Subject: machining centre for long profiles

We fit out profile-processing lines. One of our customers drills, slots and end-works long aluminium, copper and steel sections, and now carries them between several small machines. He needs one three-axis vertical CNC machining centre with automatic tool change. We expect you to build about 30 a year, for us and for others. It should be a mid-priced machine.

It must cover 4500 mm along the profile, 450 across and 400 in height. Sections are up to 300 wide and 150 high, and the table must carry 1500 kg. Some bars are longer than the machine and have to stick out at either end. Heavy work comes by overhead crane, light work by hand from the front. He owns BT40 tools of up to 8 kg and wants 14 ready for use. For aluminium he needs at least 10,000 rpm, and 30 m/min between holes along the bar.

The bay is 9.8 m long and 2.6 m deep, with 2.7 m of free height. The control cabinet may stand outside it. The floor allows a 12 t machine. The site has 380 V three-phase with 16 kW free, and air at 6 to 8 bar. Chips must drop into his bin, 600 mm high, at the right-hand end. Nobody may be able to reach a turning spindle, and interlocks must follow ISO 14119.

We know that you are a small machine builder with fewer than twenty people. Your mill covers about 750 by 300 mm in one setting. You can grind long work, but nobody in the shop can mill a piece several metres long. Please design around that.

## Design

**What should move**

The bar can be 4500 long and weigh 1500 kg, so the first question is whether it moves at all. A 4.6 m table that travels 4.5 m under a fixed head sweeps 9.1 m. That leaves 0.7 m of the bay for guards and chip removal, and an overhanging bar would sweep even further. A bridge over the table saves the length, but puts a moving leg on the side where people load. I let the work lie still. A saddle runs behind the table, a column crosses it on the saddle, and the head rides on the column's front.

The price is overhang. The spindle stands 445 ahead of the Z rail seats, and the front Y blocks sit 342 behind them: a 787 lever on blocks 400 apart. Each 1 kN pushed up at the tool puts 1 × (787 + 400) / 400 = 3.0 kN on the front pair. So Y gets size 35 rails directly over the X blocks, and the saddle is a ribbed iron casting with two girders under each rail.

**A five-metre bed without a five-metre mill**

A cast bed 5.4 m long would need a huge pattern and a mill that we don't have. I weld it from S235 plate: a 32 mm sole, 25 mm ribs every 540 and a 38 mm deck. The 12 t allowance leaves room for such plate. The bed is stress-relieved, then the rail seats, shoulders, rack seat and table bearers are set true within 0.3 and stitched on. Grinding takes 0.5 off them all in one setting, and they are drilled afterwards. Sixteen M24 bolts level the bed.

The table meets the same limit, so it becomes 22 cast iron sections of 209.5 by 550, each within one setting of the mill. A tongue under each section lines it up on the ground flank of a bearer. Three 18 mm T-slots run through. Eight brackets, 620 apart, carry the bearers; 15 kN spread evenly is 1.9 kN a bracket.

The saddle (660 by 1243) and the column (about 1240 high) exceed 750 by 300, and so need several settings. Steps between settings in the rail seats are a risk to measure on the first pair. The seats must therefore be ground last, each pair in one setting.

**Driving the three axes**

A ball screw for X fails on whirling. A 63 screw with a 57 root over 4.8 m reaches its critical speed near 15.1e7 × 57 / 4800² = 374 rpm. With a 20 lead that is 7.5 m/min, against the 30 asked. A module 3 helical rack has no such limit. Its 22-tooth pinion behind a 10:1 reducer moves 22 mm a motor turn, so 40 m/min needs 1820 rpm. The 3 kW servo gives 14.3 × 10 × 0.94 / 0.035 = 3.84 kN, about 2 m/s² on an estimated 1.9 t. At the 11.5 kN peak the pinion asks 403 Nm of a 450 Nm reducer, and loads its shaft sideways with 11.5 / cos 21° = 12.3 kN against 15 allowed. The helix adds 4.1 kN along the shaft, which still has to be checked with the reducer's maker. The reducer stands on a slotted plate, and a jack screw sets the mesh.

Y and Z are short enough for 32 mm ball screws. Y has a 16 lead and 9.6 Nm: 9.6 × 2π × 0.9 / 0.016 = 3.4 kN. Z has a 10 lead and 14.3 Nm, which gives 8 kN. The head weighs about 315 kg, or 3.1 kN, so I leave out a counterweight. A brake in the motor has to hold 3100 × 0.01 / 2π = 4.9 Nm. People load under this head, so the control tests the brake at every start and every eight hours, with the doors shut. The motor then presses down with 1.5 Nm, which brings the brake's load to 1.3 × 4.9 = 6.4 Nm. If the head sinks, the control lowers it as far as the work allows and starts no cycle until the brake is mended. Both screws use the same motor seat, tail seat, nut bracket and bearings.

**Spindle and tools**

The spindle is a bought BT40 cartridge for 12,000 rpm. A motor in line above it would stand where the tool release cylinder must push the drawbar, so the 7.5 kW motor stands behind and drives 1:1 by a toothed belt. At full speed 56 teeth of 5 mm pass 200 times a second: 56 m/s, which needs a running test.

A magazine at the end of the bed would cost up to 4.5 / 0.667 = 6.7 s each way. I hang a bought 14-pocket changer on the column's left side instead. X carries some 250 kg more, and all but the longest tools change anywhere along the bar.

**Holding the bar**

Four vices bolt to the T-slots. A 63 bore cylinder at 6 bar grips with 1.8 kN. Its stroke is 5, with 2 kept in reserve, so the jaw opens only 3 and no finger fits. The slide is bolted to a row of holes for widths up to 340. Check valves keep the grip if the air fails.

**Chips, guard and cables**

Chips slide down 35° plates into a trough along the front, where a hinged steel belt takes them to the right and up. The gearmotor's limiter slips at 60 Nm, which the 2:1 chain makes 120 at the head shaft; belt and chips ask about 35. Telescopic steel covers protect all three axes.

The guard has an open top for the crane and stands 2000 high. At the front of Y the spindle comes within 205 of the panels, with its nose at 1270 or lower. Behind a 1400 guard ISO 13857 asks for a distance of 1100 there, behind a 2000 one for none. Of the six front panels, four slide and clear 4280; how far they sway at this height is to be tested. Panels are 1.9 mm DC01, laser cut and folded, which needs no tooling at 30 machines a year. Castings are kept for the saddle, column, head housing and table, where ribs and pockets would take too much welding. Screw seats and similar blocks are milled from steel. Rails, screws, drives, way covers, changer and switchgear are bought.

Leads run over the floor from the cabinet in three conduits, which part servos, other motors and signals. They still lack a ramped cover, and a box where they rise to the cabinet's glands beside the main switch, and without these people trip. How both follow the bends and are fixed to the floor has to be worked out. One energy chain behind the bed reaches the saddle, a second the column, a third the head.

**Building and servicing it**

The bed is levelled first. Conveyor and door beam go in, then table, X rails, rack and saddle. The column is lowered onto its blocks and the Y screw is threaded in from the rear; it comes out the same way once a rear panel and the circlip at its front end are off. Z, spindle, head cover, magazine, chains and guards follow, and the cabinet comes last. A screwed hatch over the conveyor's incline gives access to a jam.

**Against the brief**

- Travels 4500, 450 and 400, BT40 and 14 tools: met. The spindle is laid out for 8 kg tools; the changer's swing with two of them is to be tested.
- Spindle speed: laid out for 12,000 rpm, to be tested with the belt. X speed: met at 40 m/min.
- Table load 1500 kg: met for strength: even all 15 kN midway between two brackets bends the two bearers with 15,000 × 620 / 4 / (2 × 23,800) = 49 MPa, and S235 this thick yields at 225. Sag to be tested.
- Sections 300 by 150: they fit the vices. During a change the gauge plane drops to 1200 − 115 = 1085, and such a bar's top is at 889, so tools longer than about 190 must be changed beyond the bar's end, and above about 230 also with the column forward, clear of the Y cover. Over a bar that runs right through, they can't be changed.
- Overhanging bars: missed until the end tunnels are there, since both end covers must stay on. The end openings begin at the table's 720 and work lies at 739; with openings from 745, long bars would need packers of more than 6 mm. To the right, sections wider than about 200 meet the conveyor's rear bearing. A question to the buyer: may those stick out to the left only?
- Bay of 9.8 by 2.6 by 2.7: met, at about 8.8 m long, 2.31 deep over the door handles and 2.41 high to the signal tower. The left tunnel, 850 long, fits in the 1 m of length that remains.
- Mass: met at an estimated 10.3 t of 12, which leaves 1.7 for the tunnels and skirts.
- Supply: rated at 16 kW. Spindle and servos give 15.5 at their shafts, so with losses, pump, conveyor and controls the draw passes 16 if all run at full rating. The control therefore caps the drives' joint power at 11 at the shafts. If 85% of the power gets through drives and motors, and pump, conveyor, changer and controls take 2.4, the whole draws 11 / 0.85 + 2.4 = 15.3. The cap slows run-ups and rapid moves but no cut: even at a 10 m/min feed, X adds only 3.84 × 10 / 60 = 0.64 to the spindle's 7.5. To be tested in a real cycle. Air: met, as the vices' 1.8 kN and the tool release's 35 are rated at 6 bar, the least that the site gives.
- Chip bin 600 high: met, with 670 clear under the chain guard.
- Access to the spindle: missed as it stands. Four ISO 14119 locks release only at standstill, the guard is too high to reach over, and a cover nutted on from inside shuts each end opening. The locks' contacts share one safety relay, and whether one fault can mask another there has to be worked out by ISO 14119. But a bar that sticks out needs its cover off. Each end then needs an 850 long tunnel with plates that leave gaps of at most 120, with or without a bar, by ISO 13857; how the plates follow every section has to be worked out. Under the end walls 430 is open, enough for a body, and skirts must close it round leads, hoses and tank.
- Loading: met by crane and by hand for bars that pass the doors, which clear 4280. By hand, those over about 3600 must come in through the 720 between cabinet and door handle; if that proves too tight, the cabinet must move left. Nothing runs across above the open doors, so the high guard doesn't hinder the slings. A bar that reaches under the parked head must be lowered in front of it and then moved back over the jaws. How the crane brings in longer bars, through a tunnel or over the guard, where 700 is left under the bay's 2.7 m, has still to be checked.
- Milling limit: met for the table sections; saddle, column and Z slide need several settings.
- Cost: not costed, so a middling price isn't shown; parts and hours have to be priced before release.

Three weak spots remain. The saddle reaches out behind the rear X rail, and I estimate that the spindle sinks 0.04 at the rear of Y. There are no linear scales, and 10 K stretches 4.5 m of steel by 0.5 mm. Along the bar the vices hold about 4 × 1.8 × 2 × 0.15 = 2.2 kN by friction, while full torque on a 16 mm cutter makes 48 / 0.008 = 6 kN. Heavy roughing in steel needs more. An end stop would hold only one way, so four strap clamps for the rear T-slot come with the machine, with packers as high as the vice bases. An M12 screw tightened with 40 Nm pulls with 40 / (0.2 × 0.012) = 16.7 kN, and half of that presses on the bar. By friction on the packers alone, four clamps hold 4 × 8.3 × 0.15 = 5.0 kN, and with the vices 7.2. The motor's 72 Nm peak would make 72 / 0.008 = 9 kN, so the control must hold such cutters to 48 Nm. The clamps would crush thin walls, so thin sections must be cut lightly.

The model below doesn't have the tunnels, the skirts under the end walls, the strap clamps with their packers or the conduit cover with its box yet. These hold up its release.

design.py (build123d, millimetres) builds the pieces and their assembly, and ends with product, the parts list, where each made piece names the folder of its shop programs. Its other words: bodies: what moves as one, the first standing still; joins: how the copies of a body hold; joints: a tree, each at 0 in the pose drawn; stops: copies that meet at the end of a range; loops: pins that close a linkage; couples: gears, screws, belts and cables; cables: drawn only; order: each copy with the way it comes from, and how far; show: about six seconds of the product at work; carries: the load of its use; yearly: how many are made in a year; spec: the ratings, loads, sizes and flows of such a product; drives: what moves each axis; tools: tool points with their payload. Part 1 of 7:

FILE: design.py
"""Heavy profile machining centre with a travelling column: X 4500, Y 450, Z 400, BT40 spindle, 14-pocket magazine."""

import math
from collections import defaultdict
from contextlib import contextmanager
from functools import cache

from build123d import *


# Stock sheet and plate
THIN, SKIN, CASE, GAUGE_5, PLATE_6, PLATE_8, PLATE_10 = 1.52, 1.9, 3.04, 4.76, 6.35, 7.94, 9.53
PLATE_13, PLATE_19, PLATE_25, PLATE_32, PLATE_38 = 12.7, 19.05, 25.4, 31.75, 38.1
GROUND_OFF = 0.3  # what grinding takes from a bar or plate
# The bed is welded and stress-relieved; its seats, shoulders and bearers are then set true within 0.3 and stitch-welded on.
BED_STOCK = 0.5  # what is ground off them all in one setting, before they are drilled; no mill here takes the bed
STOCK = 4  # machining stock on castings
TOOLING_HOLE = 8.2  # drains and core vents, which also take the screws that hold a large piece on the machine
CLEAR = {3: 3.4, 4: 4.5, 5: 5.5, 6: 6.6, 8: 9, 10: 11, 12: 13.5, 16: 17.5}  # ISO 273 medium
PITCH = {3: 0.5, 4: 0.7, 5: 0.8, 6: 1, 8: 1.25, 10: 1.5, 12: 1.75, 16: 2, 24: 3}

# Axes. Y stands at its rear end and Z at its top.
X_TRAVEL, Y_TRAVEL, Z_TRAVEL = 4500, 450, 400
SPINDLE_X, SPINDLE_Y, NOSE_Z = -150, 655, 1270
THROAT = 445  # spindle to the Z rail seats

# Bed: a weldment
BED_HALF, BED_Z, BED_FRONT, BED_REAR = 2700, 90, 480, 1560
SOLE_Y, SOLE_TOP = (400, 1640), BED_Z + PLATE_32
X_SEAT_Z, X_RAIL_MID, X_RAIL_GAUGE = 500, 1240, 640
SEAT_BAR, SHOULDER_BAR, RIM_BAR, RIB_HOLE = (101.6, 38.1), (19.05, 6.35), (12.7, 25.4), 170
DECK_TOP = X_SEAT_Z - SEAT_BAR[1] + BED_STOCK
DECK_UNDER, DECK_REAR = DECK_TOP - PLATE_38, 1730
SLOPE_FOOT, SLOPE = (BED_FRONT + PLATE_25, 300), 40
SLOPE_LENGTH = (DECK_UNDER - SLOPE_FOOT[1]) / math.sin(math.radians(SLOPE))
DECK_FRONT = SLOPE_FOOT[0] + SLOPE_LENGTH * math.cos(math.radians(SLOPE))
RIB_XS = [540 * k for k in range(-4, 5)]
FOOT_XS, FOOT_YS, PAD_D, PAD_H, PAD_SEAT = (-1020, -340, 340, 1020), (440, 1600), 100, 30, 25
LEVELLING_BOLT, PAD_RIM, PAD_TOP, PAD_RECESS = 130, 15, 50, 25
BRACKET_XS = [620 * (k - 3.5) for k in range(8)]
TIE_X, TIE_Y, TIE_WIDTH = 2630, 430, 160  # the conveyor is tied to the bed beyond each end of the chip plates

# Table
TABLE_Y, TABLE_Z, TABLE_WIDTH, TABLE_H = 430, 720, 550, 90
SECTIONS, SECTION_PITCH, SECTION_LENGTH = 22, 210, 209.5
SLOT_YS, T_SLOT = (-180, 0, 180), (18, 30, 18, 12)  # DIN 650: throat, width, throat depth, height
TABLE_SCREWS = [(x, y) for x in (-65, 65) for y in (-256, 256)]
BEARER_OFFSET, TONGUE, TABLE_GRIP = 225, 3, 40
BEARER_UNDER = TABLE_Z - TABLE_H - SEAT_BAR[1] + BED_STOCK
VICE_XS, VICE_WIDTH, VICE_Y, VICE_POST_Y = (-1500, -550, 550, 1500), 200, (-275, 225), 190
VICE_BOLTS = [(85, SLOT_YS[0]), (-85, SLOT_YS[2])]  # clear of the slide
VICE_FOOT, VICE_ROW_X, VICE_PITCH = (140, 56), 56, 30  # the slide's slots span one pitch of the base's holes, so it is set to any width from 15 to 340
VICE_HOLE_YS = [-10 + VICE_PITCH * k for k in range(-7, 4)]
VICE_CYLINDER, VICE_STROKE, VICE_RESERVE = (63, 78, 54), 5, 2  # ISO 21287: bore, square, length; a stroke too short to take a finger; what is left of it when the work is gripped
YOKE_WIDTH, YOKE_Z, YOKE_SCREW, JAW_Z = 130, (59, 71), 54, (-59, 40)
PROFILE = (3600, 120, 100, 6)  # the work: length, width, height, wall
PROFILE_Y = TABLE_Y + VICE_POST_Y - PLATE_19 / 2 - PLATE_13 - PROFILE[1] / 2
VICE_SLIDE_Y = PROFILE_Y - PROFILE[1] / 2 - PLATE_13 - YOKE_Z[1]  # the cylinder's mounting face
PROFILE_SLOT_X, PROFILE_SLOT, PROFILE_HOLE_XS = -1050, (300, 24), (900, 1200)

# Profile rail guides to ISO 12090-1: rail width, height, screw, pitch, counterbore; block width, length, height, screw, hole pitches
GUIDE_45 = dict(rail=(45, 38), screw=12, pitch=105, sunk=17, block=(120, 139, 60), tap=12, holes=(80, 100))
GUIDE_35 = dict(rail=(34, 29), screw=8, pitch=80, sunk=12, block=(70, 112, 55), tap=8, holes=(50, 50))
GUIDE_20 = dict(rail=(20, 17.5), screw=5, pitch=360, sunk=8.5, block=(44, 77, 30), tap=5, holes=(36, 32))
X_RAIL, X_BLOCK_X = 2590, 235
CROSS_RAIL, BLOCK_SPAN = {"Y": 1070, "Z": 920}, {"Y": 400, "Z": 340}
RAIL_EDGE = GUIDE_45["rail"][0] / 2 + 0.02  # the X rails lie against a shoulder
X_BUFFER, X_BUFFER_Z, BUFFER_SCREWS = (25, 80), (9, 56), [(42, 0), (70, 0)]  # thickness and width; from the rail's end and its seat
X_STOP = (76.2, 44)  # length, width of its foot

# Saddle. Its origin lies under its deck, midway between the rails; two girders under each rail, and their cross ribs, reach down to the X blocks.
SADDLE_DEPTH, GIRDER, GIRDER_XS, GIRDER_Y = 150, (42, 140), (188, 302), (-400, 620)
CROSS_RIB, CROSS_RIB_YS, SADDLE_FOOT = 32, (-370, -105, 105, 370, 597), (38, 50)  # the feet are walls: those on the X blocks, those on the drive plate
SADDLE_AT = (SPINDLE_X, X_RAIL_MID, X_SEAT_Z + GUIDE_45["block"][2] + SADDLE_DEPTH)
SADDLE_HALF, SADDLE_Y, SADDLE_PARTING, SADDLE_DECK = 330, (-525, 718), 0, 55
Y_SEAT, Y_RAIL_X, Y_RAIL_Y, SHOULDER = 100, X_BLOCK_X, 170, 5
AXIS_HEIGHT, CHANNEL_HALF, CHANNEL_DEPTH = 65, 100, 70  # screw axis over its seat pads; the channel in which it lies
SADDLE_RIB_YS, SADDLE_SPOT, SADDLE_BOSS_X = (-450, -160, 0, 160, 450, 620), 52, 325
TRAY_SCREWS = [(x, y) for x in (50, 305) for y in (640, 698)]
SADDLE_DRAINS = [(x, y) for x in (-80, 80) for y in (-430, -200, 20, 300, 450)]

# X drive: module 3 helical rack, 22 teeth, 10:1
PINION_D, PINION_FACE, X_RATIO, X_MODULE, RACK = 70.03, 28, 10, 3, (1000, 29, 29)
RACK_PITCH_Y, RACK_XS, RACK_SCREW_XS, RACK_PIN_XS = 1730, [-2200 + 1000 * k for k in range(5)], (-437.5, -187.5, 187.5, 437.5), (-312.5, 312.5)
RACK_BAR, RACK_HOLE_Y = (50.8, 25.4), RACK_PITCH_Y - 17
RACK_SEAT_Y = RACK_PITCH_Y - X_MODULE - 4 - RACK_BAR[0] / 2  # its edge stays 4 clear of the pinion's tips
RACK_Z = DECK_TOP + RACK_BAR[1] - BED_STOCK
RACK_HOOD, RACK_HOOD_XS, RACK_HOOD_SCREWS = 2500, (-1450, 1050), [(x, 1685) for x in (-1200, -600, 0, 600, 1200)]
PINION_AT = (-405, RACK_PITCH_Y + PINION_D / 2 - X_RAIL_MID)  # on the saddle
REDUCER_FLANGE, REDUCER_SPIGOT, REDUCER_SHAFT, REDUCER_H, REDUCER_SCREW = 142, 130, 40, 170, 58.3  # four M10 on a 165 circle
DRIVE_PLATE_SCREWS, OILER_SCREWS = [(-x, y) for x in GIRDER_XS for y in (514, 555)], [(-22, 88), (22, 88)]
JACK_AT, JACK_SCREW_XS = (-240, CROSS_RIB_YS[-1]), (-20, 20)
SERVO_FLANGE, SERVO_SPIGOT, SERVO_SCREW, SERVO_SHAFT = 130, 110, 51.3, (22, 45)  # four M8 on a 145 circle
SERVO_BODY = {"X": 210, "Y": 160, "Z": 220}

# Ball screw sets of Y and Z. Their origin is the screw's shoulder, z runs toward the motor, y toward the carriage.
SCREW_D, SCREW_LENGTH, LEAD = 32, {"Y": 680, "Z": 630}, {"Y": 16, "Z": 10}
Y_SCREW_Y, Z_SCREW_Z = 480, 1095  # on the saddle; on the column
NUT_Z, NUT_D, NUT_BRACKET = -90, 50, (130, 70, 35)  # DIN 69051 nut; bracket width, length, depth under the axis
NUT_SCREWS = [(32.5 * math.cos(math.radians(a)), 32.5 * math.sin(math.radians(a))) for a in (-45, 0, 45, 135, 180, 225)]
NUT_BRACKET_SCREWS = [(x, NUT_Z - z) for x in (-53, 53) for z in (15, 55)]
SEAT_LENGTH, SEAT_BOSS, SEAT_FOOT, SEAT_FLANGE = 130, 42, 30, 25
SEAT_SCREWS, CAP_SCREWS = [(x, z) for x in (-53.5, 53.5) for z in (20, 80)], [(x, y) for x in (-27.5, 27.5) for y in (-27.5, 27.5)]
THRUST_BEARING, TAIL_BEARING = (25, 62, 15), (20, 47, 14)
CAP, COUPLING_Z, CHAMBER_D, SEAT_WINDOW, SEAT_CORNER = (92, 42, 10), 52, 66, (48, 50, 103), 10
TAIL, TAIL_BOSS = (110, 30, 50.8), 33  # width, top over the axis, thickness
TAIL_LIP, TAIL_FLOAT = (34, 6), 1  # bore and thickness of the lip that backs the buffer; the bearing's room behind it
CIRCLIP, CIRCLIP_GROOVE = (19, 1.2), 1.3  # DIN 471 for a shaft of 20: groove diameter, thickness; groove width
TAIL_SCREWS = [(x, z - TAIL[2] / 2) for x in (-44, 44) for z in (-14, 14)]
SCREW_BUFFER, SCREW_LOCKNUT, SHAFT_WASHER = {"Y": (34, 50, 35), "Z": (34, 50, 45)}, (25, 38, 12), (11, 50, 4)  # bore, outside, width
CAP_GAP = 0.2  # the cap bears on the outer rings, not on the seat
# Past each end of the travel come the limit switch, then the buffer (X 35, Y 29, Z 19 at least), and 10 or more beyond that the end of the way cover and, in Y and Z, of the rails.
SWITCH_X, OVERRUN = 34, 6
SWITCH_ZS = {axis: (NUT_Z + OVERRUN, NUT_Z - NUT_BRACKET[1] - travel - OVERRUN) for axis, travel in (("Y", Y_TRAVEL), ("Z", Z_TRAVEL))}
SWITCH, SWITCH_EAR = (52, 26), 20

# Column. Its origin lies on the Y blocks, in the plane of the Z rail seats.
COLUMN_AT = (SPINDLE_X, SPINDLE_Y + THROAT, SADDLE_AT[2] + Y_SEAT + GUIDE_35["block"][2])
COLUMN_HALF, COLUMN_PAD_X, COLUMN_Z, COLUMN_FRONT, COLUMN_PARTING = 186, 190, (14, 1228), 15, 280
COLUMN_BACK = [(600, 615), (300, 1135)]  # its back slopes between these
FOOT_RIM, GUSSET_TOP, COLUMN_RIB_ZS, COLUMN_WINDOWS = 120, 300, (420, 750), [(230, 240), (615, 240), (985, 200)]
Y_BLOCK_YS, COLUMN_FOOT_END, FOOT_TOP, SPHERICAL_WASHER = (342, 342 + BLOCK_SPAN["Y"]), 810, 51, (8.4, 17, 5.6)  # DIN 6319 C and D, M8
COLUMN_VENTS = {"z": [(x, y, 0) for x in (-60, -20, 20, 60) for y in (205, 232)], "y": [(x, 0, z) for x in (-75, 75) for z in (230, 615, 985)], "x": [(0, y, z) for y in (150, 330, 500) for z in (150, 340)] + [(0, y, 960) for y in (150, 330)]}
Z_RAIL_X, Z_RAIL_Z, SIDE_PAD = 140, 635, ((120, 400), (480, 860))
SIDE_SCREWS = [(y, z) for y in (170, 330) for z in (520, 670, 820)]
SIDE_PINS = [(250, 520), (250, 820)]
SCREW_HOOD, SCREW_HOOD_Z, SCREW_HOOD_SCREWS = (280, 400), (40, 105), [(-100, 60), (100, 60)]  # over the Y screw behind the column

# Head. Its origin is the spindle's gauge plane.
HEAD_AT = (SPINDLE_X, SPINDLE_Y, NOSE_Z)
SLIDE_HALF, SLIDE_Z, SLIDE_BACK = 178, (200, 660), THROAT - GUIDE_35["block"][2]
SLIDE_T, SLIDE_HOLES = PLATE_38 - 2 * GROUND_OFF, [(x, 430) for x in (-140, 140)]
SLIDE_FRONT, Z_BLOCK_ZS = SLIDE_BACK - SLIDE_T, (260, 260 + BLOCK_SPAN["Z"])
HOUSING_HALF, HOUSING_FRONT, HOUSING_Z, BELT_FLOOR = 100, -100, (135, 425), 340
HOUSING_SCREWS, HOUSING_PINS = [(x, z) for x in (-60, 60) for z in (230, 310, 390)], [(0, 230), (0, 390)]
CARTRIDGE_D, CARTRIDGE_SEAT = 120, 100  # BT40 belt-driven cartridge
CARTRIDGE_SCREWS = [(71.5 * math.cos(math.radians(60 * k)), 71.5 * math.sin(math.radians(60 * k))) for k in range(6)]
SPINDLE_BEARING, SPINDLE_BEARING_ZS = (50, 80, 32), (24, 86, 290)  # matched pairs of 7010
SPINDLE_LOCKNUT = (45, 65, 12)
MOTOR_Y, MOTOR_SPIGOT, MOTOR_SCREW, PULLEY_D, PULLEY_Z = 210, 180, 76, 88, (362, 407)  # GT3 700-5MGT belt on 56 teeth
MOTOR_HEIGHT, MOTOR_FAN, MOTOR_FAN_SCREW = 490, (140, 172, 50), 57.3  # the fan's throat, flange and height
PLATE_SCREWS = [(x, y) for x in (-86, 86) for y in (-60, 35, 85)] + [(x, 332) for x in (-60, 60)]
MOTOR_PLATE_TOP, RELEASE_SCREW = HOUSING_Z[1] + PLATE_19, 42
COVER_HALF, COVER_FRONT, COVER_CHAMFER, COVER_Z, COVER_SEAM = 140, -135, 45, (110, 1095), 70
FLARE = [(190, 140), (305, 225), (385, 225)]  # y and x of the right wing
NOTCH = [(-85, 105), (-45, 265), (75, 265), (175, 105)]
COVER_SCREW_YS, COVER_SCREW_ZS, POST_Y, POST_Z = (45, 100), (300, 390, 630, 850, 1060), 70, (275, 1085)
ARM_Z, ARM_SCREW_ZS, CABLE_WAY = (665, 770), (690, 745), ((8, 80), (650, 720))
MANIFOLD_SCREWS, LAMP_SCREWS = [(-30, 125), (30, 125)], [(82, 100), (82, 130)]

# Magazine. Its origin lies on the drum's axis, level in x with the spindle.
MAGAZINE_AT = (SPINDLE_X, 900, 1535)
DRUM_R, DRUM_X, DRUM_GAP, DRUM_SCREW_ANGLES = 330, (-750, -300), 14, (-40, 40, 140, 220)
DRUM_WINDOW_X, DRUM_WINDOW_ANGLES = (-530, -430), (173, 201)
POCKETS, POCKET_R, POCKET_X, POCKET_MOUTH = 14, 250, -410, 85  # for tools to 250 from the gauge line
MAGAZINE_SCREWS = [(y, z) for y in (-5, 70) for z in (-100, 100)]
ARM_PIVOT = (POCKET_X / 2, (SPINDLE_Y - MAGAZINE_AT[1]) / 2)
ARM_REACH, ARM_PARK, ARM_PLUNGE, GROOVE_Z = math.hypot(*ARM_PIVOT), -83, 115, -16.6
ARM_LATCH = ((ARM_REACH - 90, ARM_REACH - 16), (14, 22), 8)  # along the arm, across it, height
DRIVE_KEY = (23.2, 15.9, 8)  # for the BT40 drive slot: from the tool's axis, width, height under the gauge plane
TOOL_CLOCK = math.degrees(math.atan(ARM_PIVOT[0] / ARM_PIVOT[1]))  # in a tipped pocket and in the oriented spindle the drive slots stand square to the gripping arm

# Energy chains: pitch, height, width; the heading of each link from +y toward +z
LINK, X_LINK = (62.5, 50, 150), (100, 70, 150)
X_CHAIN_Y, X_CHAIN_ANCHOR, X_CHAIN_BIGHT, X_CHAIN_END, X_LINK_FOOT = 2000, 650, 1800, 680, 39  # its end is given on the saddle
LINK_FOOT, LINK_SCREWS, LINK_SWING = 29, [(45, -35), (45, 35)], 45
Z_CHAIN_X, Z_CHAIN_START = 360, (1430, 1548)
Z_CHAIN = (90, 90, 90, 90, 92, 96, 108, 126, 133, 135, 137, 138, 140, 144, 158, 184, 214, 242, 260, 268)
Y_CHAIN_X, Y_CHAIN_START = 425, (1790, SADDLE_AT[2] + LINK_FOOT)
Y_CHAIN = (0, 0, 4, 20, 45, 72, 100, 126, 146, 156, 160, 162, 166, 174, 180, 180)
SERVICE_X = COLUMN_PAD_X + GAUGE_5  # outer face of the service plate
BOX_EARS, COLUMN_BOX_AT, SADDLE_BOX_AT, BED_BOX_AT = 125, (290, 400), (180, X_CHAIN_Y - X_RAIL_MID), (1400, 275)
LUBRICATOR_AT, AIR_UNIT_AT, BED_AIR_AT, UNIT_EARS, TOWER_AT, TOWER_EARS = (475, 470), (80, 420), (800, 320), 85, (35, 1200), 15
GLAND_ROW, GLAND_PAIR, GLAND_HEIGHT, CONDUIT = (-65, 0, 65), (-50, 50), 55, (40, 34)  # junction box glands; the floor conduit outside and inside

# Telescopic way covers: leaves, leaf length, stack offset, half width, depth, ridge, step, lip, foot drop and screw spacing
WAY_COVER = {"X": dict(leaves=7, length=800, stack=3.5, half=425, depth=290, ridge=25, step=4, lip=380, drop=264.1, spacing=100),
             "Y": dict(leaves=6, length=124, stack=2, half=299, depth=54, ridge=0, step=3.5, lip=272, drop=117, spacing=90),
             "Z": dict(leaves=6, length=112, stack=2, half=186, depth=45, ridge=0, step=3.5, lip=161, drop=67, spacing=260)}
X_COVER_END, Y_COVER_END, Z_COVER_END = 3450, 745, 912
COVER_RAIL, COVER_RAIL_Y = (38.1, 63.5, 3.175), 200  # every X leaf stands on these two
OUTRIGGER, OUTRIGGER_X, OUTRIGGER_SCREW_XS, X_SWITCH_X = (152.4, 63.5, 4.76), (2480, 3475), (2580, 2660), X_TRAVEL / 2 + GIRDER_XS[1] + GIRDER[0] / 2 - 4 + OVERRUN
COVER_TAB = {"X": (0, 22), "Y": (240, 25), "Z": (140, 22)}  # drive pin: across, and over the roof
COVER_PINS = {"Cover pin": 4.2, "Long cover pin": 10.2}  # grips
COVER_GAP = 3  # under the column, behind the slide

# Guard
GUARD_HALF, GUARD_TOP, PANEL_WIDTH, LANE, RETURN = 3300, 2000, 1140, 30, 24
CRANK = [(0, 850), (52, 660), (52, 445), (89, 407)]  # y and z of the panel's folds and lower edge
PANEL_XS = (GUARD_HALF - PANEL_WIDTH / 2, 1655, PANEL_WIDTH / 2)
WINDOW, WINDOW_XS, WINDOW_ZS = (360, 180), (-275, 275), (950, 1210)
PANE, PANE_HOLE, PANE_STUDS = (1000, 480, 4), 6.5, [(x, z) for x in (-480, 0, 480) for z in (900, 1290)]
PANE_LIP, PANE_STRIP = 30, 40  # the pane follows the crank, so that it laps every opening by 30 or more; steel strips spread the nuts' load
CARRIER_X, CARRIER_WIDTH, CARRIER_T, GLIDE_Z = 366, 240, PLATE_10, GUARD_TOP - 40
CARRIER_SCREWS = [(x, z) for x in (-99, -33, 33, 99) for z in (464, 562)]
HANDLE_X, HANDLE_ZS = 55, (1000, 1150)
BEAM, BEAM_Y, BEAM_TOP = (101.6, 50.8, 4.76), 105, 346
APRON, APRON_HANGER_X = [(18, 370), (18, 328), (128, 278)], 400  # y and z: it catches what drips off the panels, and leads it under the beam into the trough
DOOR_RAIL_YS, RISER, DOOR_STOP, DOOR_OPEN = (177, 129), (25.4, 15.875), 25.4, 2710
BEAM_ARM_XS, BEAM_ARM_SCREWS = [BRACKET_XS[k] for k in (0, 2, 5, 7)], [(330, 500), (430, 500), (430, 440)]
HOOD_LENGTH, PANEL_RIB_X, PANEL_PAD_Z = 2200, 535, (452, 574)
DOOR_TAG, DOOR_TAG_X, DOOR_TAG_SCREW, GROMMET_OFFSET, GROMMET_HOLE = (18, 34, 7), 99, 11, 80, 14  # the guard locks' coded strikers
GUARD_LOCK, GUARD_LOCK_SCREWS, LOCK_BOLT, LOCK_STROKE = ((-52, 14), 24, 21), (-58, 20), 8, 7.5  # length about the bolt, width, height
HOOD_SCREW_XS, CARRIER_FOOT_XS, BEAM_MID_Z, BEAM_LAP = (-1000, -400, 400, 1000), (-80, 80), BEAM_TOP - BEAM[1] / 2, 42  # on the beam's rear wall
JOG_Y, REAR_HALF, REAR_Y, END_BOTTOM, REAR_BOTTOM, DROP_YS = 800, 3480, 2200, 430, 110, (1600, 1680)
HATCH, HATCH_STUDS = ((195, 635), (TABLE_Z, 1297)), [(y, z) for y in (175, 655) for z in (800, 1240)]
JOG_SCREW_ZS, REAR_SCREW_ZS, REAR_PANELS, REAR_FLANGE = (520, 970, 1420, 1880), (320, 840, 1360, 1880), 8, 40
REAR_PITCH = 2 * (REAR_HALF - SKIN) / REAR_PANELS
REAR_SEAM_XS = [REAR_PITCH * k for k in range(-3, 4)]
REAR_ARM_Z, REAR_ARM_SCREW_X, REAR_ARM_SCREW_ZS = (180, 272), 50, (200, 252)
CABLE_TRAY_Y, WALL_TOWER_AT = (X_CHAIN_Y - 85, X_CHAIN_Y + 85), (1700, GUARD_TOP - 115)
CABLE_TRAY = 2950

# Conveyor and tank
FOOT_TUBE = (101.6, 76.2, 4.76)
TROUGH_Y, TROUGH_Z, TROUGH_X, TROUGH_SECTIONS = (120, 340), (FOOT_TUBE[1], 275), (-2600, 4135), 3
CONVEYOR_MID, TROUGH_REAR_TOP = sum(TROUGH_Y) / 2, 235  # chips come in over the low rear wall
TROUGH_LENGTH = (TROUGH_X[1] - TROUGH_X[0]) / TROUGH_SECTIONS
NECK_UNDER, NECK_TOP = [(4270, TROUGH_Z[0]), (4875, 680), (5325, 680)], [(4243, 275), (4858, 890), (5292, 890)]
TAIL_SHAFT, HEAD_SHAFT, KNEES, KNEE_R = (-2480, 170), (5124, 770), [(4251, 170), (4851, 770)], 200
BELT_WIDTH, SIDE_CHAIN, BELT_R, BELT_T, CLEAT_PITCH, SHAFT_D = 210, 21, 45, 6, 254, 25.4
KNEE_GUIDE = (BELT_R + BELT_T + 1, BELT_R + BELT_T + 13)  # from the belt's middle line
NECK_HATCH, NECK_HATCH_SCREWS, NECK_LIP = (8, 815), [(x, -11) for x in (60, 410, 760)], 45  # up the slope
TANK_X, TANK_REAR, LID_X, TANK_FOOT_XS, PUMP_AT, PUMP_SCREW = (2760, 4200), 880, (3300, 4240), (-2450, -450, 1730, 3990), (3765, 735), 46
STRAINER_XS, STRAINER_Z = [3300 + 24 * k for k in range(20)], 150
LEG_X, LEG_TUBE, LEG_Z, STAY_Z, STAY_LENGTH, STEM_D = 4740, 38.1, (200, 660), 395, 260, 15.875
CASTOR_R, CASTOR_TRAIL, CASTOR_TOP, CASTOR_PLATE, CASTOR_SCREWS = 40, 24, 108, (92, 70), [(x, y) for x in (-36, 36) for y in (-25, 25)]
TAKE_UP_X, TAKE_UP_SCREW_Y, TAKE_UP_GUIDE = 4990, 19, (5045, 5285)
TAKE_UP, TAKE_UP_PLATE, TAKE_UP_CLAMPS, STAND_SLOT = 30, ((-72, 132), 90), [(100, -24), (100, 24)], 15  # the head shaft's whole setting; the gearmotor's, which spans a half link of the chain
STAND_SLOT_X = 4  # the slots' middle lies toward the head shaft, clear of the stand's nearer bend
GEARMOTOR_AT, GEARMOTOR_SCREWS, STAND_TOP = (4955, 1055), [(x, y) for x in (-60, 60) for y in (160, 260)], 965
SPROCKET_R, GUARD_R, GUARD_Y, CHAIN_Y = (24.3, 52.4), (70, 100), (40, 96), 66
HUB_MID, HUB_D, CROSS_PIN = 11.5, 40, 8
FLANGE_BEARING_SCREW, GUARD_SCREWS, BELT_SPROCKET_Y = 49.5, [(5035, 865), (5144, 692)], 88.5
LEG_SECTION = (LEG_TUBE, LEG_TUBE, 3.175)
LEG_BOLTS, LIFTING_EYE = [(LEG_X, 637), (LEG_X - 260, STAY_Z)], (5105, 290)
TAIL_PLATE_SCREWS, SPROCKET_HUB = [(50, -16), (50, 16)], 24
TAIL_SHAFT_LENGTH, HEAD_SHAFT_LENGTH, SHAFT_NOSE, TAIL_SHAFT_D = 213, 342, 22, 19.05
TAIL_BUSH, TAIL_BORE, HEAVY_WASHER = (19.2, 22.25, 12.7), 22.2, (13, 30, 6)  # the bush is a press fit, and keeps 0.1 on the shaft; washer to DIN 7349
GUARD_SPACER = 50
GUARD_POST = TROUGH_Y[0] - GUARD_Y[0] - 2 * SKIN - GUARD_SPACER
CHIP_PLATE, CHIP_PLATE_Y, CHIP_SLOPE, CHIP_SLOT = -TROUGH_X[0] - 2, (-392, 180), 35, -195  # the two plates meet in the middle, and lie on the deck's edge
DECK_GUTTER_AT, DECK_GUTTER_FALL = (BED_HALF, 740, 300), 1.5

# Control cabinet. Its origin lies on the floor under the middle of the door; its front faces -y.
CABINET_AT, CABINET, CABINET_Z, DOOR_DEPTH = (-1700, -1110, 0), (550, 650), (100, 1810), 22
CABINET_CORNERS = [(x, y) for x in (-235, 235) for y in (65, 610)]
SCREEN, SCREEN_Z, KEYS, KEYS_Z, BUTTON_XS, STOP_X = (520, 325), 1592, (416, 95), 1343, (-160, -110, -30, 50, 100), 160
TRAY_Z, TRAY_DEPTH, TRAY_SCREW_XS, FAN, FAN_Z, HINGE_ZS, LOCK_AT = 1118, 180, (-220, 0, 220), (240, 205), 422, (350, 950, 1550), (230, 950)
SIDE_CLIP, DOOR_CLIP, CLIP_HEIGHT, MAINS_CABLE = (120, 1050), (-200, 850), 16, 22  # y or x, and z, of the clips on each side of the hinge
DOOR_SWING = 186.5  # until the keyboard tray meets the side
MOUNTING_Y, MOUNTING_Z, DOOR_EARTH, BED_EARTH, DOOR_SEAL = 480, (245, 1720), (-220, 700), (1515, 170), (10, 4.5)
CABINET_GLAND_XS, CABINET_GLAND_Z, GLAND_NUT, BUTTON_NUT = (120, 45, -30), 170, (50, 64, 7), (22, 30, 6)
MAINS_GLAND_AT, ISOLATOR_AT, RESISTOR, RESISTOR_AT, RESISTOR_EAR, RESISTOR_LEAD_AT = (-120, 340), (-120, 1350), (150, 480, 110), (110, 1150), 252, (110, 820)  # on the back
SUPPLY_OPENING, SUPPLY_LAP = ((ISOLATOR_AT[0] - 50, ISOLATOR_AT[0] + 50), (290, 1430)), 25  # the main switch and the mains gland come out with the plate over it
# Switchgear on the mounting plate: width, height, depth, and the place of each
SWITCHGEAR = {"Main breaker": ((75, 130, 70), [(-190, 1600)]), "Line filter": ((60, 200, 110), [(-105, 1570)]),
              "Contactor": ((55, 90, 100), [(-20, 1600), (45, 1600)]), "Safety relay": ((45, 100, 115), [(108, 1600)]), "Power supply": ((65, 125, 115), [(180, 1600)]),
              "Servo drive": ((85, 230, 190), [(-180, 1270), (-80, 1270), (20, 1270)]), "CNC unit": ((120, 230, 90), [(160, 1270)]),
              "Spindle drive": ((180, 300, 200), [(-130, 920)]), "Motor starter": ((45, 160, 100), [(80, 990), (140, 990), (200, 990)]), "Cam motor starter": ((45, 160, 100), [(20, 990)]),
              "Transformer": ((170, 150, 130), [(-140, 580)]), "Control breaker": ((36, 90, 70), [(-15, 580), (35, 580)]), "Drive breaker": ((54, 90, 70), [(100, 580)]),
              "Starter breaker": ((54, 90, 70), [(162, 580)]), "Standstill monitor": ((24, 100, 115), [(210, 580)]), "Terminal strip": ((420, 50, 45), [(0, 300)])}
DUCT_X, DUCT_ZS = 255, (385, 715, 1115, 1428, 1715)  # cable runs
BOARD_PLUGS = [(-50, 39), (-60, -39), (-26, -39), (1, -39), (28, -39), (55, -39)]  # CNC outputs, supply, brake, tool release, coolant, conveyor
BOARD, BOARD_AT, BOARD_HOLES, STANDOFF = (160, 100, 1.6), (110, 805), [(x, y) for x in (-74, 74) for y in (-44, 44)], 12

RIGHT, LEFT, BACK, FRONT, UP, DOWN = (1, 0, 0), (-1, 0, 0), (0, 1, 0), (0, -1, 0), (0, 0, 1), (0, 0, -1)
SIDES = (-1, 1)
CUT = Mode.SUBTRACT


# ---------------------------------------------------------------- features that many pieces share

def facing(at, way):
    """The place of a part whose z axis points that way."""
    return Location(Plane(origin=at, z_dir=way))


def polar(r, angle):
    return r * math.cos(math.radians(angle)), r * math.sin(math.radians(angle))


def square(half):
    return [(x, y) for x in (-half, half) for y in (-half, half)]


def about(mid, size):
    return mid - size / 2, mid + size / 2


def block(xs, ys, zs, mode=Mode.ADD):
    with Locations((sum(xs) / 2, sum(ys) / 2, sum(zs) / 2)):
        Box(abs(xs[1] - xs[0]), abs(ys[1] - ys[0]), abs(zs[1] - zs[0]), mode=mode)


def studs(points, way, d, length, mode=Mode.ADD):
    with Locations(*[facing(p, way) for p in points]):
        Cylinder(d / 2, length, align=(Align.CENTER, Align.CENTER, Align.MIN), mode=mode)


def holes(points, way, d, depth):
    studs(points, way, d, depth, CUT)


def outline(points, radius=0):
    with BuildSketch() as sketch:
        Polygon(*(points if sum(a[0] * b[1] - a[1] * b[0] for a, b in zip(points, [*points[1:], points[0]])) > 0 else points[::-1]), align=None)
        if radius:
            fillet(sketch.vertices(), radius)
    return sketch.sketch


def oblong(us, vs, radius=0):
    return outline([(us[0], vs[0]), (us[1], vs[0]), (us[1], vs[1]), (us[0], vs[1])], radius)


def prism(plane, sketch, span, mode=Mode.ADD):
    """A sketch drawn out along its plane's normal, between two offsets."""
    extrude(plane.offset(span[0]) * sketch, span[1] - span[0], dir=plane.z_dir, mode=mode)


def drafted(plane, us, vs, height, draft, radius=10, mode=Mode.ADD):
    """A rounded pad or pocket that narrows away from its plane."""
    lean, sign = abs(height) * math.tan(math.radians(draft)), math.copysign(1, height)
    base = oblong(sorted(us), sorted(sign * v for v in vs), radius + lean).face()
    add(Plane(plane.origin, plane.x_dir, plane.z_dir * sign) * Solid.extrude_taper(base, (0, 0, abs(height)), draft), mode=mode)


def turned(profile, plane=Plane.XZ, mode=Mode.ADD):
    """A body of revolution from (radius, height) corners, about the plane's second axis."""
    revolve(plane * outline(profile), Axis(plane.origin, plane.y_dir), mode=mode)


def bend_radius(t, length):
    """One thickness; two from 3 mm, and long bends in thin sheet take a wider die."""
    return t * (2 if t > 3 else 1 if length < 1500 else 2.5)


def fold(plane, points, t, spans, r=None):
    """Sheet bent along a line of points, its thickness on the left.
    spans: how far it reaches along the plane's normal; one pair for all points, or a pair for each."""
    spans = spans if isinstance(spans, list) else [spans] * len(points)
    r, corners = r or bend_radius(t, spans[0][1] - spans[0][0]), [Vector(*p) for p in points]
    ways = [(b - a).normalized() for a, b in zip(corners, corners[1:])]
    lefts = [Vector(-w.Y, w.X) for w in ways]
    world = lambda p, s: plane.from_local_coords((p.X, p.Y, s))
    starts, ends, solids = corners[:-1], corners[1:], []
    for k in range(1, len(ways)):
        turn = math.atan2(ways[k - 1].cross(ways[k]).Z, ways[k - 1].dot(ways[k]))
        radius = r + t if turn > 0 else r
        setback = radius * math.tan(abs(turn) / 2)
        ends[k - 1], starts[k] = corners[k] - ways[k - 1] * setback, corners[k] + ways[k] * setback
        a, b, (low, high) = ends[k - 1], ends[k - 1] + lefts[k - 1] * t, spans[k]
        section = Face(Wire.make_polygon([world(a, low), world(b, low), world(b, high), world(a, high)]))
        centre = world(a + lefts[k - 1] * math.copysign(radius, turn), 0)
        solids.append(Solid.revolve(section, math.degrees(abs(turn)), Axis(centre, plane.z_dir * math.copysign(1, turn))))
    for a, b, left, near, far in zip(starts, ends, lefts, spans, spans[1:]):
        flat = Face(Wire.make_polygon([world(a, near[0]), world(b, far[0]), world(b, far[1]), world(a, near[1])]))
        solids.append(Solid.extrude(flat, world(left * t, 0) - plane.origin))
    add(solids)


def round_inside_corners(part, radius):
    normals = defaultdict(list)
    for face in part.faces():
        for edge in face.edges():
            normals[edge].append(face.normal_at(edge @ 0.5))
    fillet([edge for edge, n in normals.items() if len(n) == 2 and n[0].get_angle(n[1]) > 20 and part.is_inside(edge @ 0.5 + (n[0] - n[1]) * 0.2)], radius)


def pan(width, height, depth, t):
    """A panel on z = 0, centred, with all four edges folded up."""
    w, h, r = width / 2, height / 2, bend_radius(t, max(width, height))
    fold(Plane.XZ, [(-w, depth), (-w, 0), (w, 0), (w, depth)], t, (r + t - h, h - r - t), r)
    fold(Plane.YZ, [(-h, depth), (-h, 0), (h, 0), (h, depth)], t, (r + t - w, w - r - t), r)


def box_tube(section, length):
    """Rectangular tube along x from 0, centred on it."""
    w, h, wall = section
    prism(Plane.YZ, oblong(about(0, w), about(0, h), 1.5 * wall), (0, length))
    prism(Plane.YZ, oblong(about(0, w - 2 * wall), about(0, h - 2 * wall), 0.5 * wall), (0, length), CUT)


ACROSS = Plane((0, 0, 0), (0, 0, 1), (0, 1, 0))  # sketch axes z, x; drawn out along y
SIDE_VIEW = Plane.XZ  # sketch axes x, z; drawn out toward -y


def rail_holes(guide, length):
    count = int((length - 30) // guide["pitch"]) + 1
    return [guide["pitch"] * (k - (count - 1) / 2) for k in range(count)]


def block_holes(guide):
    return [(x * guide["holes"][0] / 2, y * guide["holes"][1] / 2) for x in SIDES for y in SIDES]


def chain_pins(start, headings):
    pins = [start]
    for heading in headings:
        dy, dz = polar(LINK[0], heading)
        pins.append((pins[-1][0] + dy, pins[-1][1] + dz))
    return pins


def on_slope(along, out):
    """y and z of a point on the bed's sloping front: up the slope, and out from its underside."""
    (a, b), (c, d) = polar(along, SLOPE), polar(out, SLOPE + 90)
    return SLOPE_FOOT[0] + a + c, SLOPE_FOOT[1] + b + d


Z_PINS, Y_PINS = chain_pins(Z_CHAIN_START, Z_CHAIN), chain_pins(Y_CHAIN_START, Y_CHAIN)
SECTION_XS = [SECTION_PITCH * (k - (SECTIONS - 1) / 2) for k in range(SECTIONS)]
X_RAIL_SCREW_XS = [s * X_RAIL / 2 + x for s in SIDES for x in rail_holes(GUIDE_45, X_RAIL)]
CROSS_RAIL_HOLES = {axis: rail_holes(GUIDE_35, length) for axis, length in CROSS_RAIL.items()}
X_BLOCKS = [(x * X_BLOCK_X, y * X_RAIL_GAUGE / 2) for x in SIDES for y in SIDES]
X_BLOCK_SCREWS = [(x + a, y + b) for x, y in X_BLOCKS for a, b in block_holes(GUIDE_45)]
Y_BLOCK_SCREWS = [(s * Y_RAIL_X + a, y + b) for s in SIDES for y in Y_BLOCK_YS for a, b in block_holes(GUIDE_35)]
Z_BLOCK_SCREWS = [(s * Z_RAIL_X + a, z + b) for s in SIDES for z in Z_BLOCK_ZS for a, b in block_holes(GUIDE_35)]
SCREW_SEAT_HOLES = {axis: SEAT_SCREWS + [(x, z - length) for x, z in TAIL_SCREWS] for axis, length in SCREW_LENGTH.items()}
SWITCH_HOLES = {axis: [(SWITCH_X, z + s * SWITCH_EAR) for z in zs for s in SIDES] for axis, zs in SWITCH_ZS.items()}
Y_NUT_Y = Y_SCREW_Y + SADDLE_AT[1] - COLUMN_AT[1]  # the Y screw's origin, seen from the column
Z_NUT_Z = Z_SCREW_Z + COLUMN_AT[2] - NOSE_Z  # the Z screw's origin, seen from the head
BED_GLAND_X, CONDUIT_BEND = -BED_HALF - GLAND_HEIGHT, 150
CONDUIT_WAYS = [[(CABINET_AT[0] - CABINET[1], CABINET_AT[1] + x, CABINET_GLAND_Z), (-2560 - 40 * k, CABINET_AT[1] + x, CABINET_GLAND_Z), (-2860 - 45 * k, -620 - 25 * k, CONDUIT[0] / 2), (-3060 - 52 * k, -80 - 5 * k, CONDUIT[0] / 2),
                 (-2950 - 45 * k, 600, BED_BOX_AT[1] + row), (BED_GLAND_X, BED_BOX_AT[0] - 250, BED_BOX_AT[1] + row), (BED_GLAND_X, BED_BOX_AT[0] - 77, BED_BOX_AT[1] + row)]
                for k, (x, row) in enumerate(zip(CABINET_GLAND_XS, GLAND_ROW))]  # the second and third lie close behind the first
X_COVER_TOP = DECK_TOP + OUTRIGGER[1] + WAY_COVER["X"]["drop"]
X_CHAIN_Z = (REAR_ARM_Z[1] + SKIN + X_LINK_FOOT, SADDLE_AT[2] - GAUGE_5 - X_LINK_FOOT)  # its two runs


# ---------------------------------------------------------------- standard parts

@cache
def make_cap_screw(d, length):
    head = {3: 5.5, 4: 7, 5: 8.5, 6: 10, 8: 13, 10: 16, 12: 18, 16: 24}[d]
    with BuildPart() as screw:
        turned([(0, -length), (d / 2, -length), (d / 2, 0), (head / 2, 0), (head / 2, d), (0, d)])
        with BuildSketch(Plane.XY.offset(d)):
            RegularPolygon(0.4 * d, 6, major_radius=False)
        extrude(amount=-0.55 * d, mode=CUT)
    return screw.part


@cache
def make_button_screw(d, length):
    head, high = {3: 5.7, 4: 7.6, 5: 9.5, 6: 10.5, 8: 14}[d], 0.55 * d
    with BuildPart() as screw:
        turned([(0, -length), (d / 2, -length), (d / 2, 0), (head / 2, 0), (head / 2, 0.15 * high), (0.44 * head, 0.45 * high), (0.21 * head, high), (0, high)])
        with BuildSketch(Plane.XY.offset(high)):
            RegularPolygon(0.3 * d, 6, major_radius=False)
        extrude(amount=-0.35 * d, mode=CUT)
    return screw.part


@cache
def make_hex_bolt(d, length):
    flats, high = {8: (13, 5.3), 10: (16, 6.4), 24: (36, 15)}[d]
    with BuildPart() as bolt:
        with BuildSketch():
            RegularPolygon(flats / 2, 6, major_radius=False)
        extrude(amount=high)
        studs([(0, 0, 0)], DOWN, d, length)
    return bolt.part


@cache
def make_nut(d):
    flats, high = {5: (8, 4.7), 6: (10, 5.2), 8: (13, 6.8), 10: (16, 8.4), 16: (24, 14.8), 24: (36, 21.5)}[d]
    with BuildPart() as nut:
        with BuildSketch():
            RegularPolygon(flats / 2, 6, major_radius=False)
            Circle(d / 2, mode=CUT)
        extrude(amount=high)
    return nut.part


@cache
def make_pin(d, length):
    with BuildPart() as pin:
        turned([(0, 0), (0.4 * d, 0), (d / 2, 0.1 * d), (d / 2, length - 0.1 * d), (0.4 * d, length), (0, length)])
    return pin.part


@cache
def make_stud(d, length):
    """Self-clinching; z = 0 is the sheet's far face."""
    with BuildPart() as stud:
        turned([(0, 0), (d / 2, 0), (d / 2, length - 0.6), (d / 2 - 0.6, length), (0, length)])
    return stud.part


@cache
def make_set_screw(d, length):
    with BuildPart() as screw:
        turned([(0, -length), (0.4 * d, -length), (d / 2, 0.1 * d - length), (d / 2, 0), (0, 0)])
        with BuildSketch():
            RegularPolygon(d / 4, 6, major_radius=False)
        extrude(amount=-0.39 * d, mode=CUT)
    return screw.part


@cache
def make_ring(bore, outside, width):
    with BuildPart() as ring:
        with BuildSketch():
            Circle(outside / 2)
            Circle(bore / 2, mode=CUT)
        extrude(amount=width)
    return ring.part


def make_inner_ring(bearing):
    bore, outside, width = bearing
    return make_ring(bore, bore + 0.32 * (outside - bore), width)


def make_outer_ring(bearing):
    bore, outside, width = bearing
    return make_ring(bore + 0.32 * (outside - bore) + 0.1, outside, width)


@cache
def make_rail(size, length):
    guide = {45: GUIDE_45, 35: GUIDE_35, 20: GUIDE_20}[size]
    with BuildPart() as rail:
        prism(Plane.YZ, rail_section(guide, 0), about(0, length))
        tops = [(x, 0, guide["rail"][1]) for x in rail_holes(guide, length)]
        holes(tops, DOWN, CLEAR[guide["screw"]], guide["rail"][1])
        holes(tops, DOWN, {12: 20, 8: 14, 5: 9.5}[guide["screw"]], guide["sunk"])
    return rail.part


def rail_section(guide, play):
    w, h = guide["rail"][0] / 2 + play, guide["rail"][1]
    right = [(w, 0), (w, 0.3 * h), (w - 0.1 * h, 0.42 * h), (w - 0.1 * h, 0.62 * h), (w, 0.74 * h), (w, h + play)]
    return outline(right + [(-y, z) for y, z in right[::-1]])


@cache
def make_guide_block(size):
    guide = {45: GUIDE_45, 35: GUIDE_35, 20: GUIDE_20}[size]
    width, length, height = guide["block"]
    waist, under = min(width, 1.95 * guide["rail"][0]), 0.15 * height
    with BuildPart() as carriage:
        block(about(0, length), about(0, waist), (under, height - 1))  # with end caps and wipers
        block(about(0, 0.72 * length), about(0, width), (under if width < 2.5 * guide["rail"][0] else height - 22, height))
        prism(Plane.YZ, rail_section(guide, 0.05), about(0, length), CUT)
        holes([(x, y, height) for x, y in block_holes(guide)], DOWN, guide["tap"], 1.8 * guide["tap"])
    return carriage.part


@cache
def make_switch(height):
    """Senses upward."""
    with BuildPart() as switch:
        block(about(0, SWITCH[0]), about(0, SWITCH[1]), (0, 6))
        block(about(0, 28), about(0, SWITCH[1]), (6, height))
        holes([(s * SWITCH_EAR, 0, 0) for s in SIDES], UP, CLEAR[4], 6)
    return switch.part


@cache
def make_switch_riser():
    """Brings a switch to 4 or 5 from what it senses."""
    with BuildPart() as riser:
        prism(Plane.XY, oblong(about(0, SWITCH[0] + 6), about(0, SWITCH[1]), 3), (0, PLATE_8))
        holes([(s * SWITCH_EAR, 0, 0) for s in SIDES], UP, CLEAR[4], PLATE_8)
    return riser.part


@cache
def make_floor_conduit(k):
    """From the cabinet's gland to the box on the bed."""
    with BuildPart() as conduit:
        with BuildLine() as way:
            FilletPolyline(*CONDUIT_WAYS[k], radius=CONDUIT_BEND)
        with BuildSketch(Plane(CONDUIT_WAYS[k][0], z_dir=LEFT)):
            Circle(CONDUIT[0] / 2)
            Circle(CONDUIT[1] / 2, mode=CUT)
        sweep(path=way.line)
    return conduit.part


@cache
def make_junction_box():
    """On z = 0, with a fixing ear and two glands at each end, and three glands on each long side."""
    with BuildPart() as box:
        prism(Plane.XY, oblong(about(0, 220), about(0, 160), 8), (0, 100))
        block(about(0, 214), about(0, 154), (3, 97), CUT)
        block(about(0, 170), about(0, 110), (3, 78))  # terminals
        block(about(0, 2 * BOX_EARS + 24), about(0, 60), (0, 3))
        holes([(s * BOX_EARS, 0, 0) for s in SIDES], UP, CLEAR[6], 3)
        for s in SIDES:
            for way, mouths in (((0, s, 0), [(x, s * 77, GLAND_HEIGHT) for x in GLAND_ROW]), ((s, 0, 0), [(s * 107, y, GLAND_HEIGHT) for y in GLAND_PAIR])):
                studs(mouths, way, 46, 19)
                holes(mouths, way, CONDUIT[0], 19)
    return box.part


# ---------------------------------------------------------------- bed

@cache
def make_sole_plate():
    with BuildPart() as plate:
        prism(Plane.XY, oblong(about(0, BED_HALF), SOLE_Y), (0, PLATE_32))
        holes([(x, y, 0) for x in FOOT_XS for y in FOOT_YS], UP, 24, PLATE_32)
        holes([(s * (TIE_X - BED_HALF / 2), TIE_Y, 0) for s in SIDES], UP, 12, PLATE_32)
    return plate.part


def rib_outline():
    inside = BED_REAR - PLATE_25
    return outline([(SLOPE_FOOT[0], SOLE_TOP), (inside, SOLE_TOP), (inside, DECK_UNDER), (DECK_FRONT, DECK_UNDER), SLOPE_FOOT])


@cache
def make_bed_rib():
    with BuildPart() as rib:
        prism(Plane.YZ, rib_outline(), about(0, PLATE_25))
        holes([(-PLATE_25, y, (SOLE_TOP + DECK_UNDER) / 2) for y in (900, 1280)], RIGHT, RIB_HOLE, 2 * PLATE_25)
    return rib.part


@cache
def make_bed_end():
    with BuildPart() as plate:
        prism(Plane.YZ, rib_outline(), about(0, PLATE_25))
        holes([(-PLATE_25, BED_BOX_AT[0], BED_BOX_AT[1] + s * BOX_EARS) for s in SIDES] + [(-PLATE_25, BED_AIR_AT[0], BED_AIR_AT[1] + s * UNIT_EARS) for s in SIDES], RIGHT, 6, 2 * PLATE_25)
        holes([(-PLATE_25, *BED_EARTH)], RIGHT, 5, 2 * PLATE_25)
    return plate.part


@cache
def make_bed_front_wall():
    with BuildPart() as wall:
        block(about(0, BED_HALF), (0, PLATE_25), (0, SLOPE_FOOT[1] - SOLE_TOP))
    return wall.part


def rear_arm_xs():
    """The face of each rear arm that lies on the panels' flanges; the arms' feet all point to the left."""
    return [x - SKIN for x in REAR_SEAM_XS]


@cache
def make_bed_rear_wall(side):
    with BuildPart() as wall:
        block(sorted((0, side * BED_HALF)), (0, PLATE_25), (SOLE_TOP, DECK_UNDER))
        holes([(x - REAR_ARM_SCREW_X, 0, z) for x in rear_arm_xs() for z in REAR_ARM_SCREW_ZS if side * (x - REAR_ARM_SCREW_X) > 0], BACK, 12, PLATE_25)
    return wall.part


@cache
def make_bed_slope():
    with BuildPart() as plate:
        block(about(0, BED_HALF), (0, SLOPE_LENGTH), (0, PLATE_25))
    return plate.part


@cache
def make_bed_deck(side):
    with BuildPart() as deck:
        block(sorted((0, side * BED_HALF)), (DECK_FRONT, DECK_REAR), (0, PLATE_38))
        holes([(side * x, X_RAIL_MID + s * 45, 0) for x in OUTRIGGER_SCREW_XS for s in SIDES], UP, 12, PLATE_38)
    return deck.part


@cache
def make_table_bracket():
    front, rear = TABLE_Y - BEARER_OFFSET - 45, TABLE_Y + BEARER_OFFSET + 60
    lower, heel = on_slope(60, PLATE_25), rear + 70
    with BuildPart() as bracket:
        prism(Plane.YZ, outline([(front, BEARER_UNDER), (front, 520), (lower[0] - 60, lower[1] + 10), lower, on_slope(SLOPE_LENGTH, PLATE_25), (DECK_FRONT, DECK_TOP), (heel, DECK_TOP), (heel, 560), (rear, BEARER_UNDER)]), about(0, PLATE_32))
        holes([(-PLATE_32, y, z) for y, z in BEAM_ARM_SCREWS], RIGHT, 12, 2 * PLATE_32)
    return bracket.part


@cache
def make_rail_seat():
    with BuildPart() as bar:
        block(about(0, 2 * BED_HALF), about(0, SEAT_BAR[0]), (BED_STOCK - SEAT_BAR[1], BED_STOCK))
        block(about(0, 2 * BED_HALF), (-SEAT_BAR[0], RAIL_EDGE), (0, BED_STOCK), CUT)
        holes([(x, 0, 0) for x in X_RAIL_SCREW_XS], DOWN, 12, 22)
        holes([(s * (X_RAIL + x), y, 0) for s in SIDES for x, y in BUFFER_SCREWS], DOWN, 10, 18)
    return bar.part


@cache
def make_rail_shoulder():
    """Welded on a rail seat, and ground with it."""
    with BuildPart() as bar:
        block(about(0, 2 * BED_HALF), (RAIL_EDGE, RAIL_EDGE + SHOULDER_BAR[0] - BED_STOCK), (BED_STOCK, SHOULDER_BAR[1]))
    return bar.part


DECK_LANE = RACK_SEAT_Y - RACK_BAR[0] / 2 - X_RAIL_MID - (X_RAIL_GAUGE + SEAT_BAR[0]) / 2


@cache
def make_deck_rim(length):
    """The X covers drip into a lane outside each rail seat; rim, rack seat and two dams leave it open at the right end only."""
    with BuildPart() as bar:
        block(about(0, length), about(0, RIM_BAR[0]), (0, RIM_BAR[1]))
    return bar.part

@cache
def make_deck_gutter():
    """On the bed's right end: leads from both lanes to the tank's filling hole."""
    with BuildPart() as gutter:
        fold(SIDE_VIEW, [(0, 100), (0, 70), (130, 0), (175, 45)], CASE, (-960, 0))
    return gutter.part


@cache
def make_cover_rail():
    with BuildPart() as tube:
        box_tube(COVER_RAIL, OUTRIGGER_X[1])
    return tube.part


@cache
def make_table_bearer():
    """Its screws stand off the middle, toward -y; its other flank is ground, and lines up the sections' tongues."""
    with BuildPart() as bar:
        block(about(0, SECTIONS * SECTION_PITCH), (-SEAT_BAR[0] / 2, SEAT_BAR[0] / 2 - BED_STOCK), (BED_STOCK - SEAT_BAR[1], 0))
        holes([(x + a, y + BEARER_OFFSET, 0) for x in SECTION_XS for a, y in TABLE_SCREWS if y < 0], DOWN, 12, 23)
    return bar.part


@cache
def make_rack_seat():
    with BuildPart() as bar:
        block(about(0, 2 * BED_HALF), about(0, RACK_BAR[0]), (BED_STOCK - RACK_BAR[1], 0))
        holes([(x + a, RACK_HOLE_Y - RACK_SEAT_Y, 0) for x in RACK_XS for a in RACK_SCREW_XS], DOWN, 8, 16)
        holes([(x + a, RACK_HOLE_Y - RACK_SEAT_Y, 0) for x in RACK_XS for a in RACK_PIN_XS], DOWN, 8, 16)
        holes([(x + a, y - RACK_SEAT_Y, 0) for x in RACK_HOOD_XS for a, y in RACK_HOOD_SCREWS], DOWN, 5, 12)
    return bar.part


@cache
def make_rack_hood():
    """Roofs the teeth and the mesh; the pinion's shaft passes along its edge."""
    wall, roof = RACK_PITCH_Y + X_MODULE - RACK[1] - 2, RACK[2] + 4
    with BuildPart() as hood:
        fold(Plane.YZ, [(wall - 27, 0), (wall, 0), (wall, roof), (RACK_PITCH_Y + 8, roof)], THIN, about(0, RACK_HOOD))
        holes([(x, y, 0) for x, y in RACK_HOOD_SCREWS], UP, CLEAR[5], THIN)
    return hood.part


@cache
def make_levelling_pad():
    with BuildPart() as pad:
        turned([(0, 0), (PAD_D / 2, 0), (PAD_D / 2, PAD_RIM), (PAD_TOP / 2, PAD_H), (PAD_RECESS / 2, PAD_H), (PAD_RECESS / 2, PAD_SEAT), (0, PAD_SEAT)])
    return pad.part


@cache
def make_outrigger():
    """Carries the fixed leaf of an X cover beyond the bed's end."""
    h, wall = OUTRIGGER[1] / 2, OUTRIGGER[2]
    with BuildPart() as tube:
        box_tube(OUTRIGGER, OUTRIGGER_X[1] - OUTRIGGER_X[0])
        screws = [(x - OUTRIGGER_X[0], s * 45) for x in OUTRIGGER_SCREW_XS for s in SIDES]
        holes([(x, y, -h) for x, y in screws], UP, CLEAR[12], wall)
        holes([(x, y, h) for x, y in screws], DOWN, 22, wall)
        holes([(X_COVER_END + 14 - OUTRIGGER_X[0], s * WAY_COVER["X"]["spacing"] / 2, h) for s in SIDES], DOWN, 6, wall)
        holes([(X_SWITCH_X - OUTRIGGER_X[0], s * SWITCH_EAR, h) for s in SIDES], DOWN, 4, wall)
    return tube.part


@cache
def make_x_buffer():
    with BuildPart() as buffer:
        block((0, X_BUFFER[0]), about(0, X_BUFFER[1]), X_BUFFER_Z)
    return buffer.part


@cache
def make_x_stop():
    """Backs the whole of an X buffer; its foot stands beside the rail's shoulder."""
    xs = (X_BUFFER[0], X_BUFFER[0] + X_STOP[0])
    with BuildPart() as stop:
        block(xs, about(0, X_BUFFER[1]), X_BUFFER_Z)
        block(xs, about(0, X_STOP[1]), (0, X_BUFFER_Z[0]))
        holes([(x, y, 0) for x, y in BUFFER_SCREWS], UP, CLEAR[10], X_BUFFER_Z[1])
    return stop.part


@cache
def make_rack():
    """Teeth toward +y, drawn to the pitch line."""
    with BuildPart() as rack:
        block(about(0, RACK[0]), (X_MODULE - RACK[1], 0), (0, RACK[2]))
        y = RACK_HOLE_Y - RACK_PITCH_Y
        holes([(x, y, RACK[2]) for x in RACK_SCREW_XS], DOWN, CLEAR[8], RACK[2])
        holes([(x, y, RACK[2]) for x in RACK_SCREW_XS], DOWN, 15, 9)
        holes([(x, y, RACK[2]) for x in RACK_PIN_XS], DOWN, 8, RACK[2])
    return rack.part


# ---------------------------------------------------------------- table and vices

TONGUE_HALF = BEARER_OFFSET - SEAT_BAR[0] / 2 + BED_STOCK - 0.02


def table_casting():
    """Poured face down, with two pockets in its underside."""
    with BuildPart() as casting:
        for height in (STOCK, -TABLE_H - TONGUE - STOCK):
            drafted(Plane.XY.offset(TABLE_H), about(0, SECTION_LENGTH + 9.6), about(0, TABLE_WIDTH + 9.6), height, 1, 5 - abs(height) * math.tan(math.radians(1)))
        for s in SIDES:
            drafted(Plane.XY.offset(-TONGUE - STOCK), about(0, SECTION_LENGTH - 38), (s * 10, s * 240), 54, 2, 15, CUT)
        fillet(casting.edges().filter_by_position(Axis.Z, 46, 48), 5)
    return casting.part


@cache
def make_table_section():
    throat, width, neck, height = T_SLOT
    with BuildPart() as section:
        add(table_casting())
        block(about(0, SECTION_LENGTH), about(0, TABLE_WIDTH), (-TONGUE, TABLE_H), Mode.INTERSECT)
        for s in SIDES:
            block(about(0, 300), (s * TONGUE_HALF, s * 300), (-TONGUE, 0), CUT)
        for y in SLOT_YS:
            block(about(0, 300), about(y, throat), (TABLE_H - neck, TABLE_H), CUT)
            block(about(0, 300), about(y, width), (TABLE_H - neck - height, TABLE_H - neck), CUT)
        holes([(x, y, TABLE_H) for x, y in TABLE_SCREWS], DOWN, CLEAR[12], TABLE_H)
        holes([(x, y, TABLE_H) for x, y in TABLE_SCREWS], DOWN, 20, TABLE_H - TABLE_GRIP)
    return section.part


@cache
def make_t_nut():
    """DIN 508, M12 for an 18 slot; its shoulders lie on z = 0."""
    with BuildPart() as nut:
        block(about(0, 28), about(0, 28), (-10, 0))
        block(about(0, 28), about(0, 17.7), (0, 10))
        holes([(0, 0, -10)], UP, 12, 20)
    return nut.part


@cache
def make_vice_base():
    with BuildPart() as base:
        prism(Plane.XY, oblong(about(0, VICE_WIDTH), VICE_Y, 10), (0, PLATE_19))
        holes([(s * VICE_ROW_X, y, 0) for s in SIDES for y in VICE_HOLE_YS], UP, 10, PLATE_19)
        holes([(x, y, 0) for x, y in VICE_BOLTS], UP, CLEAR[12], PLATE_19)
    return base.part


VICE_AXIS, VICE_SCREW, PISTON = 60, 28.25, (20, 34)
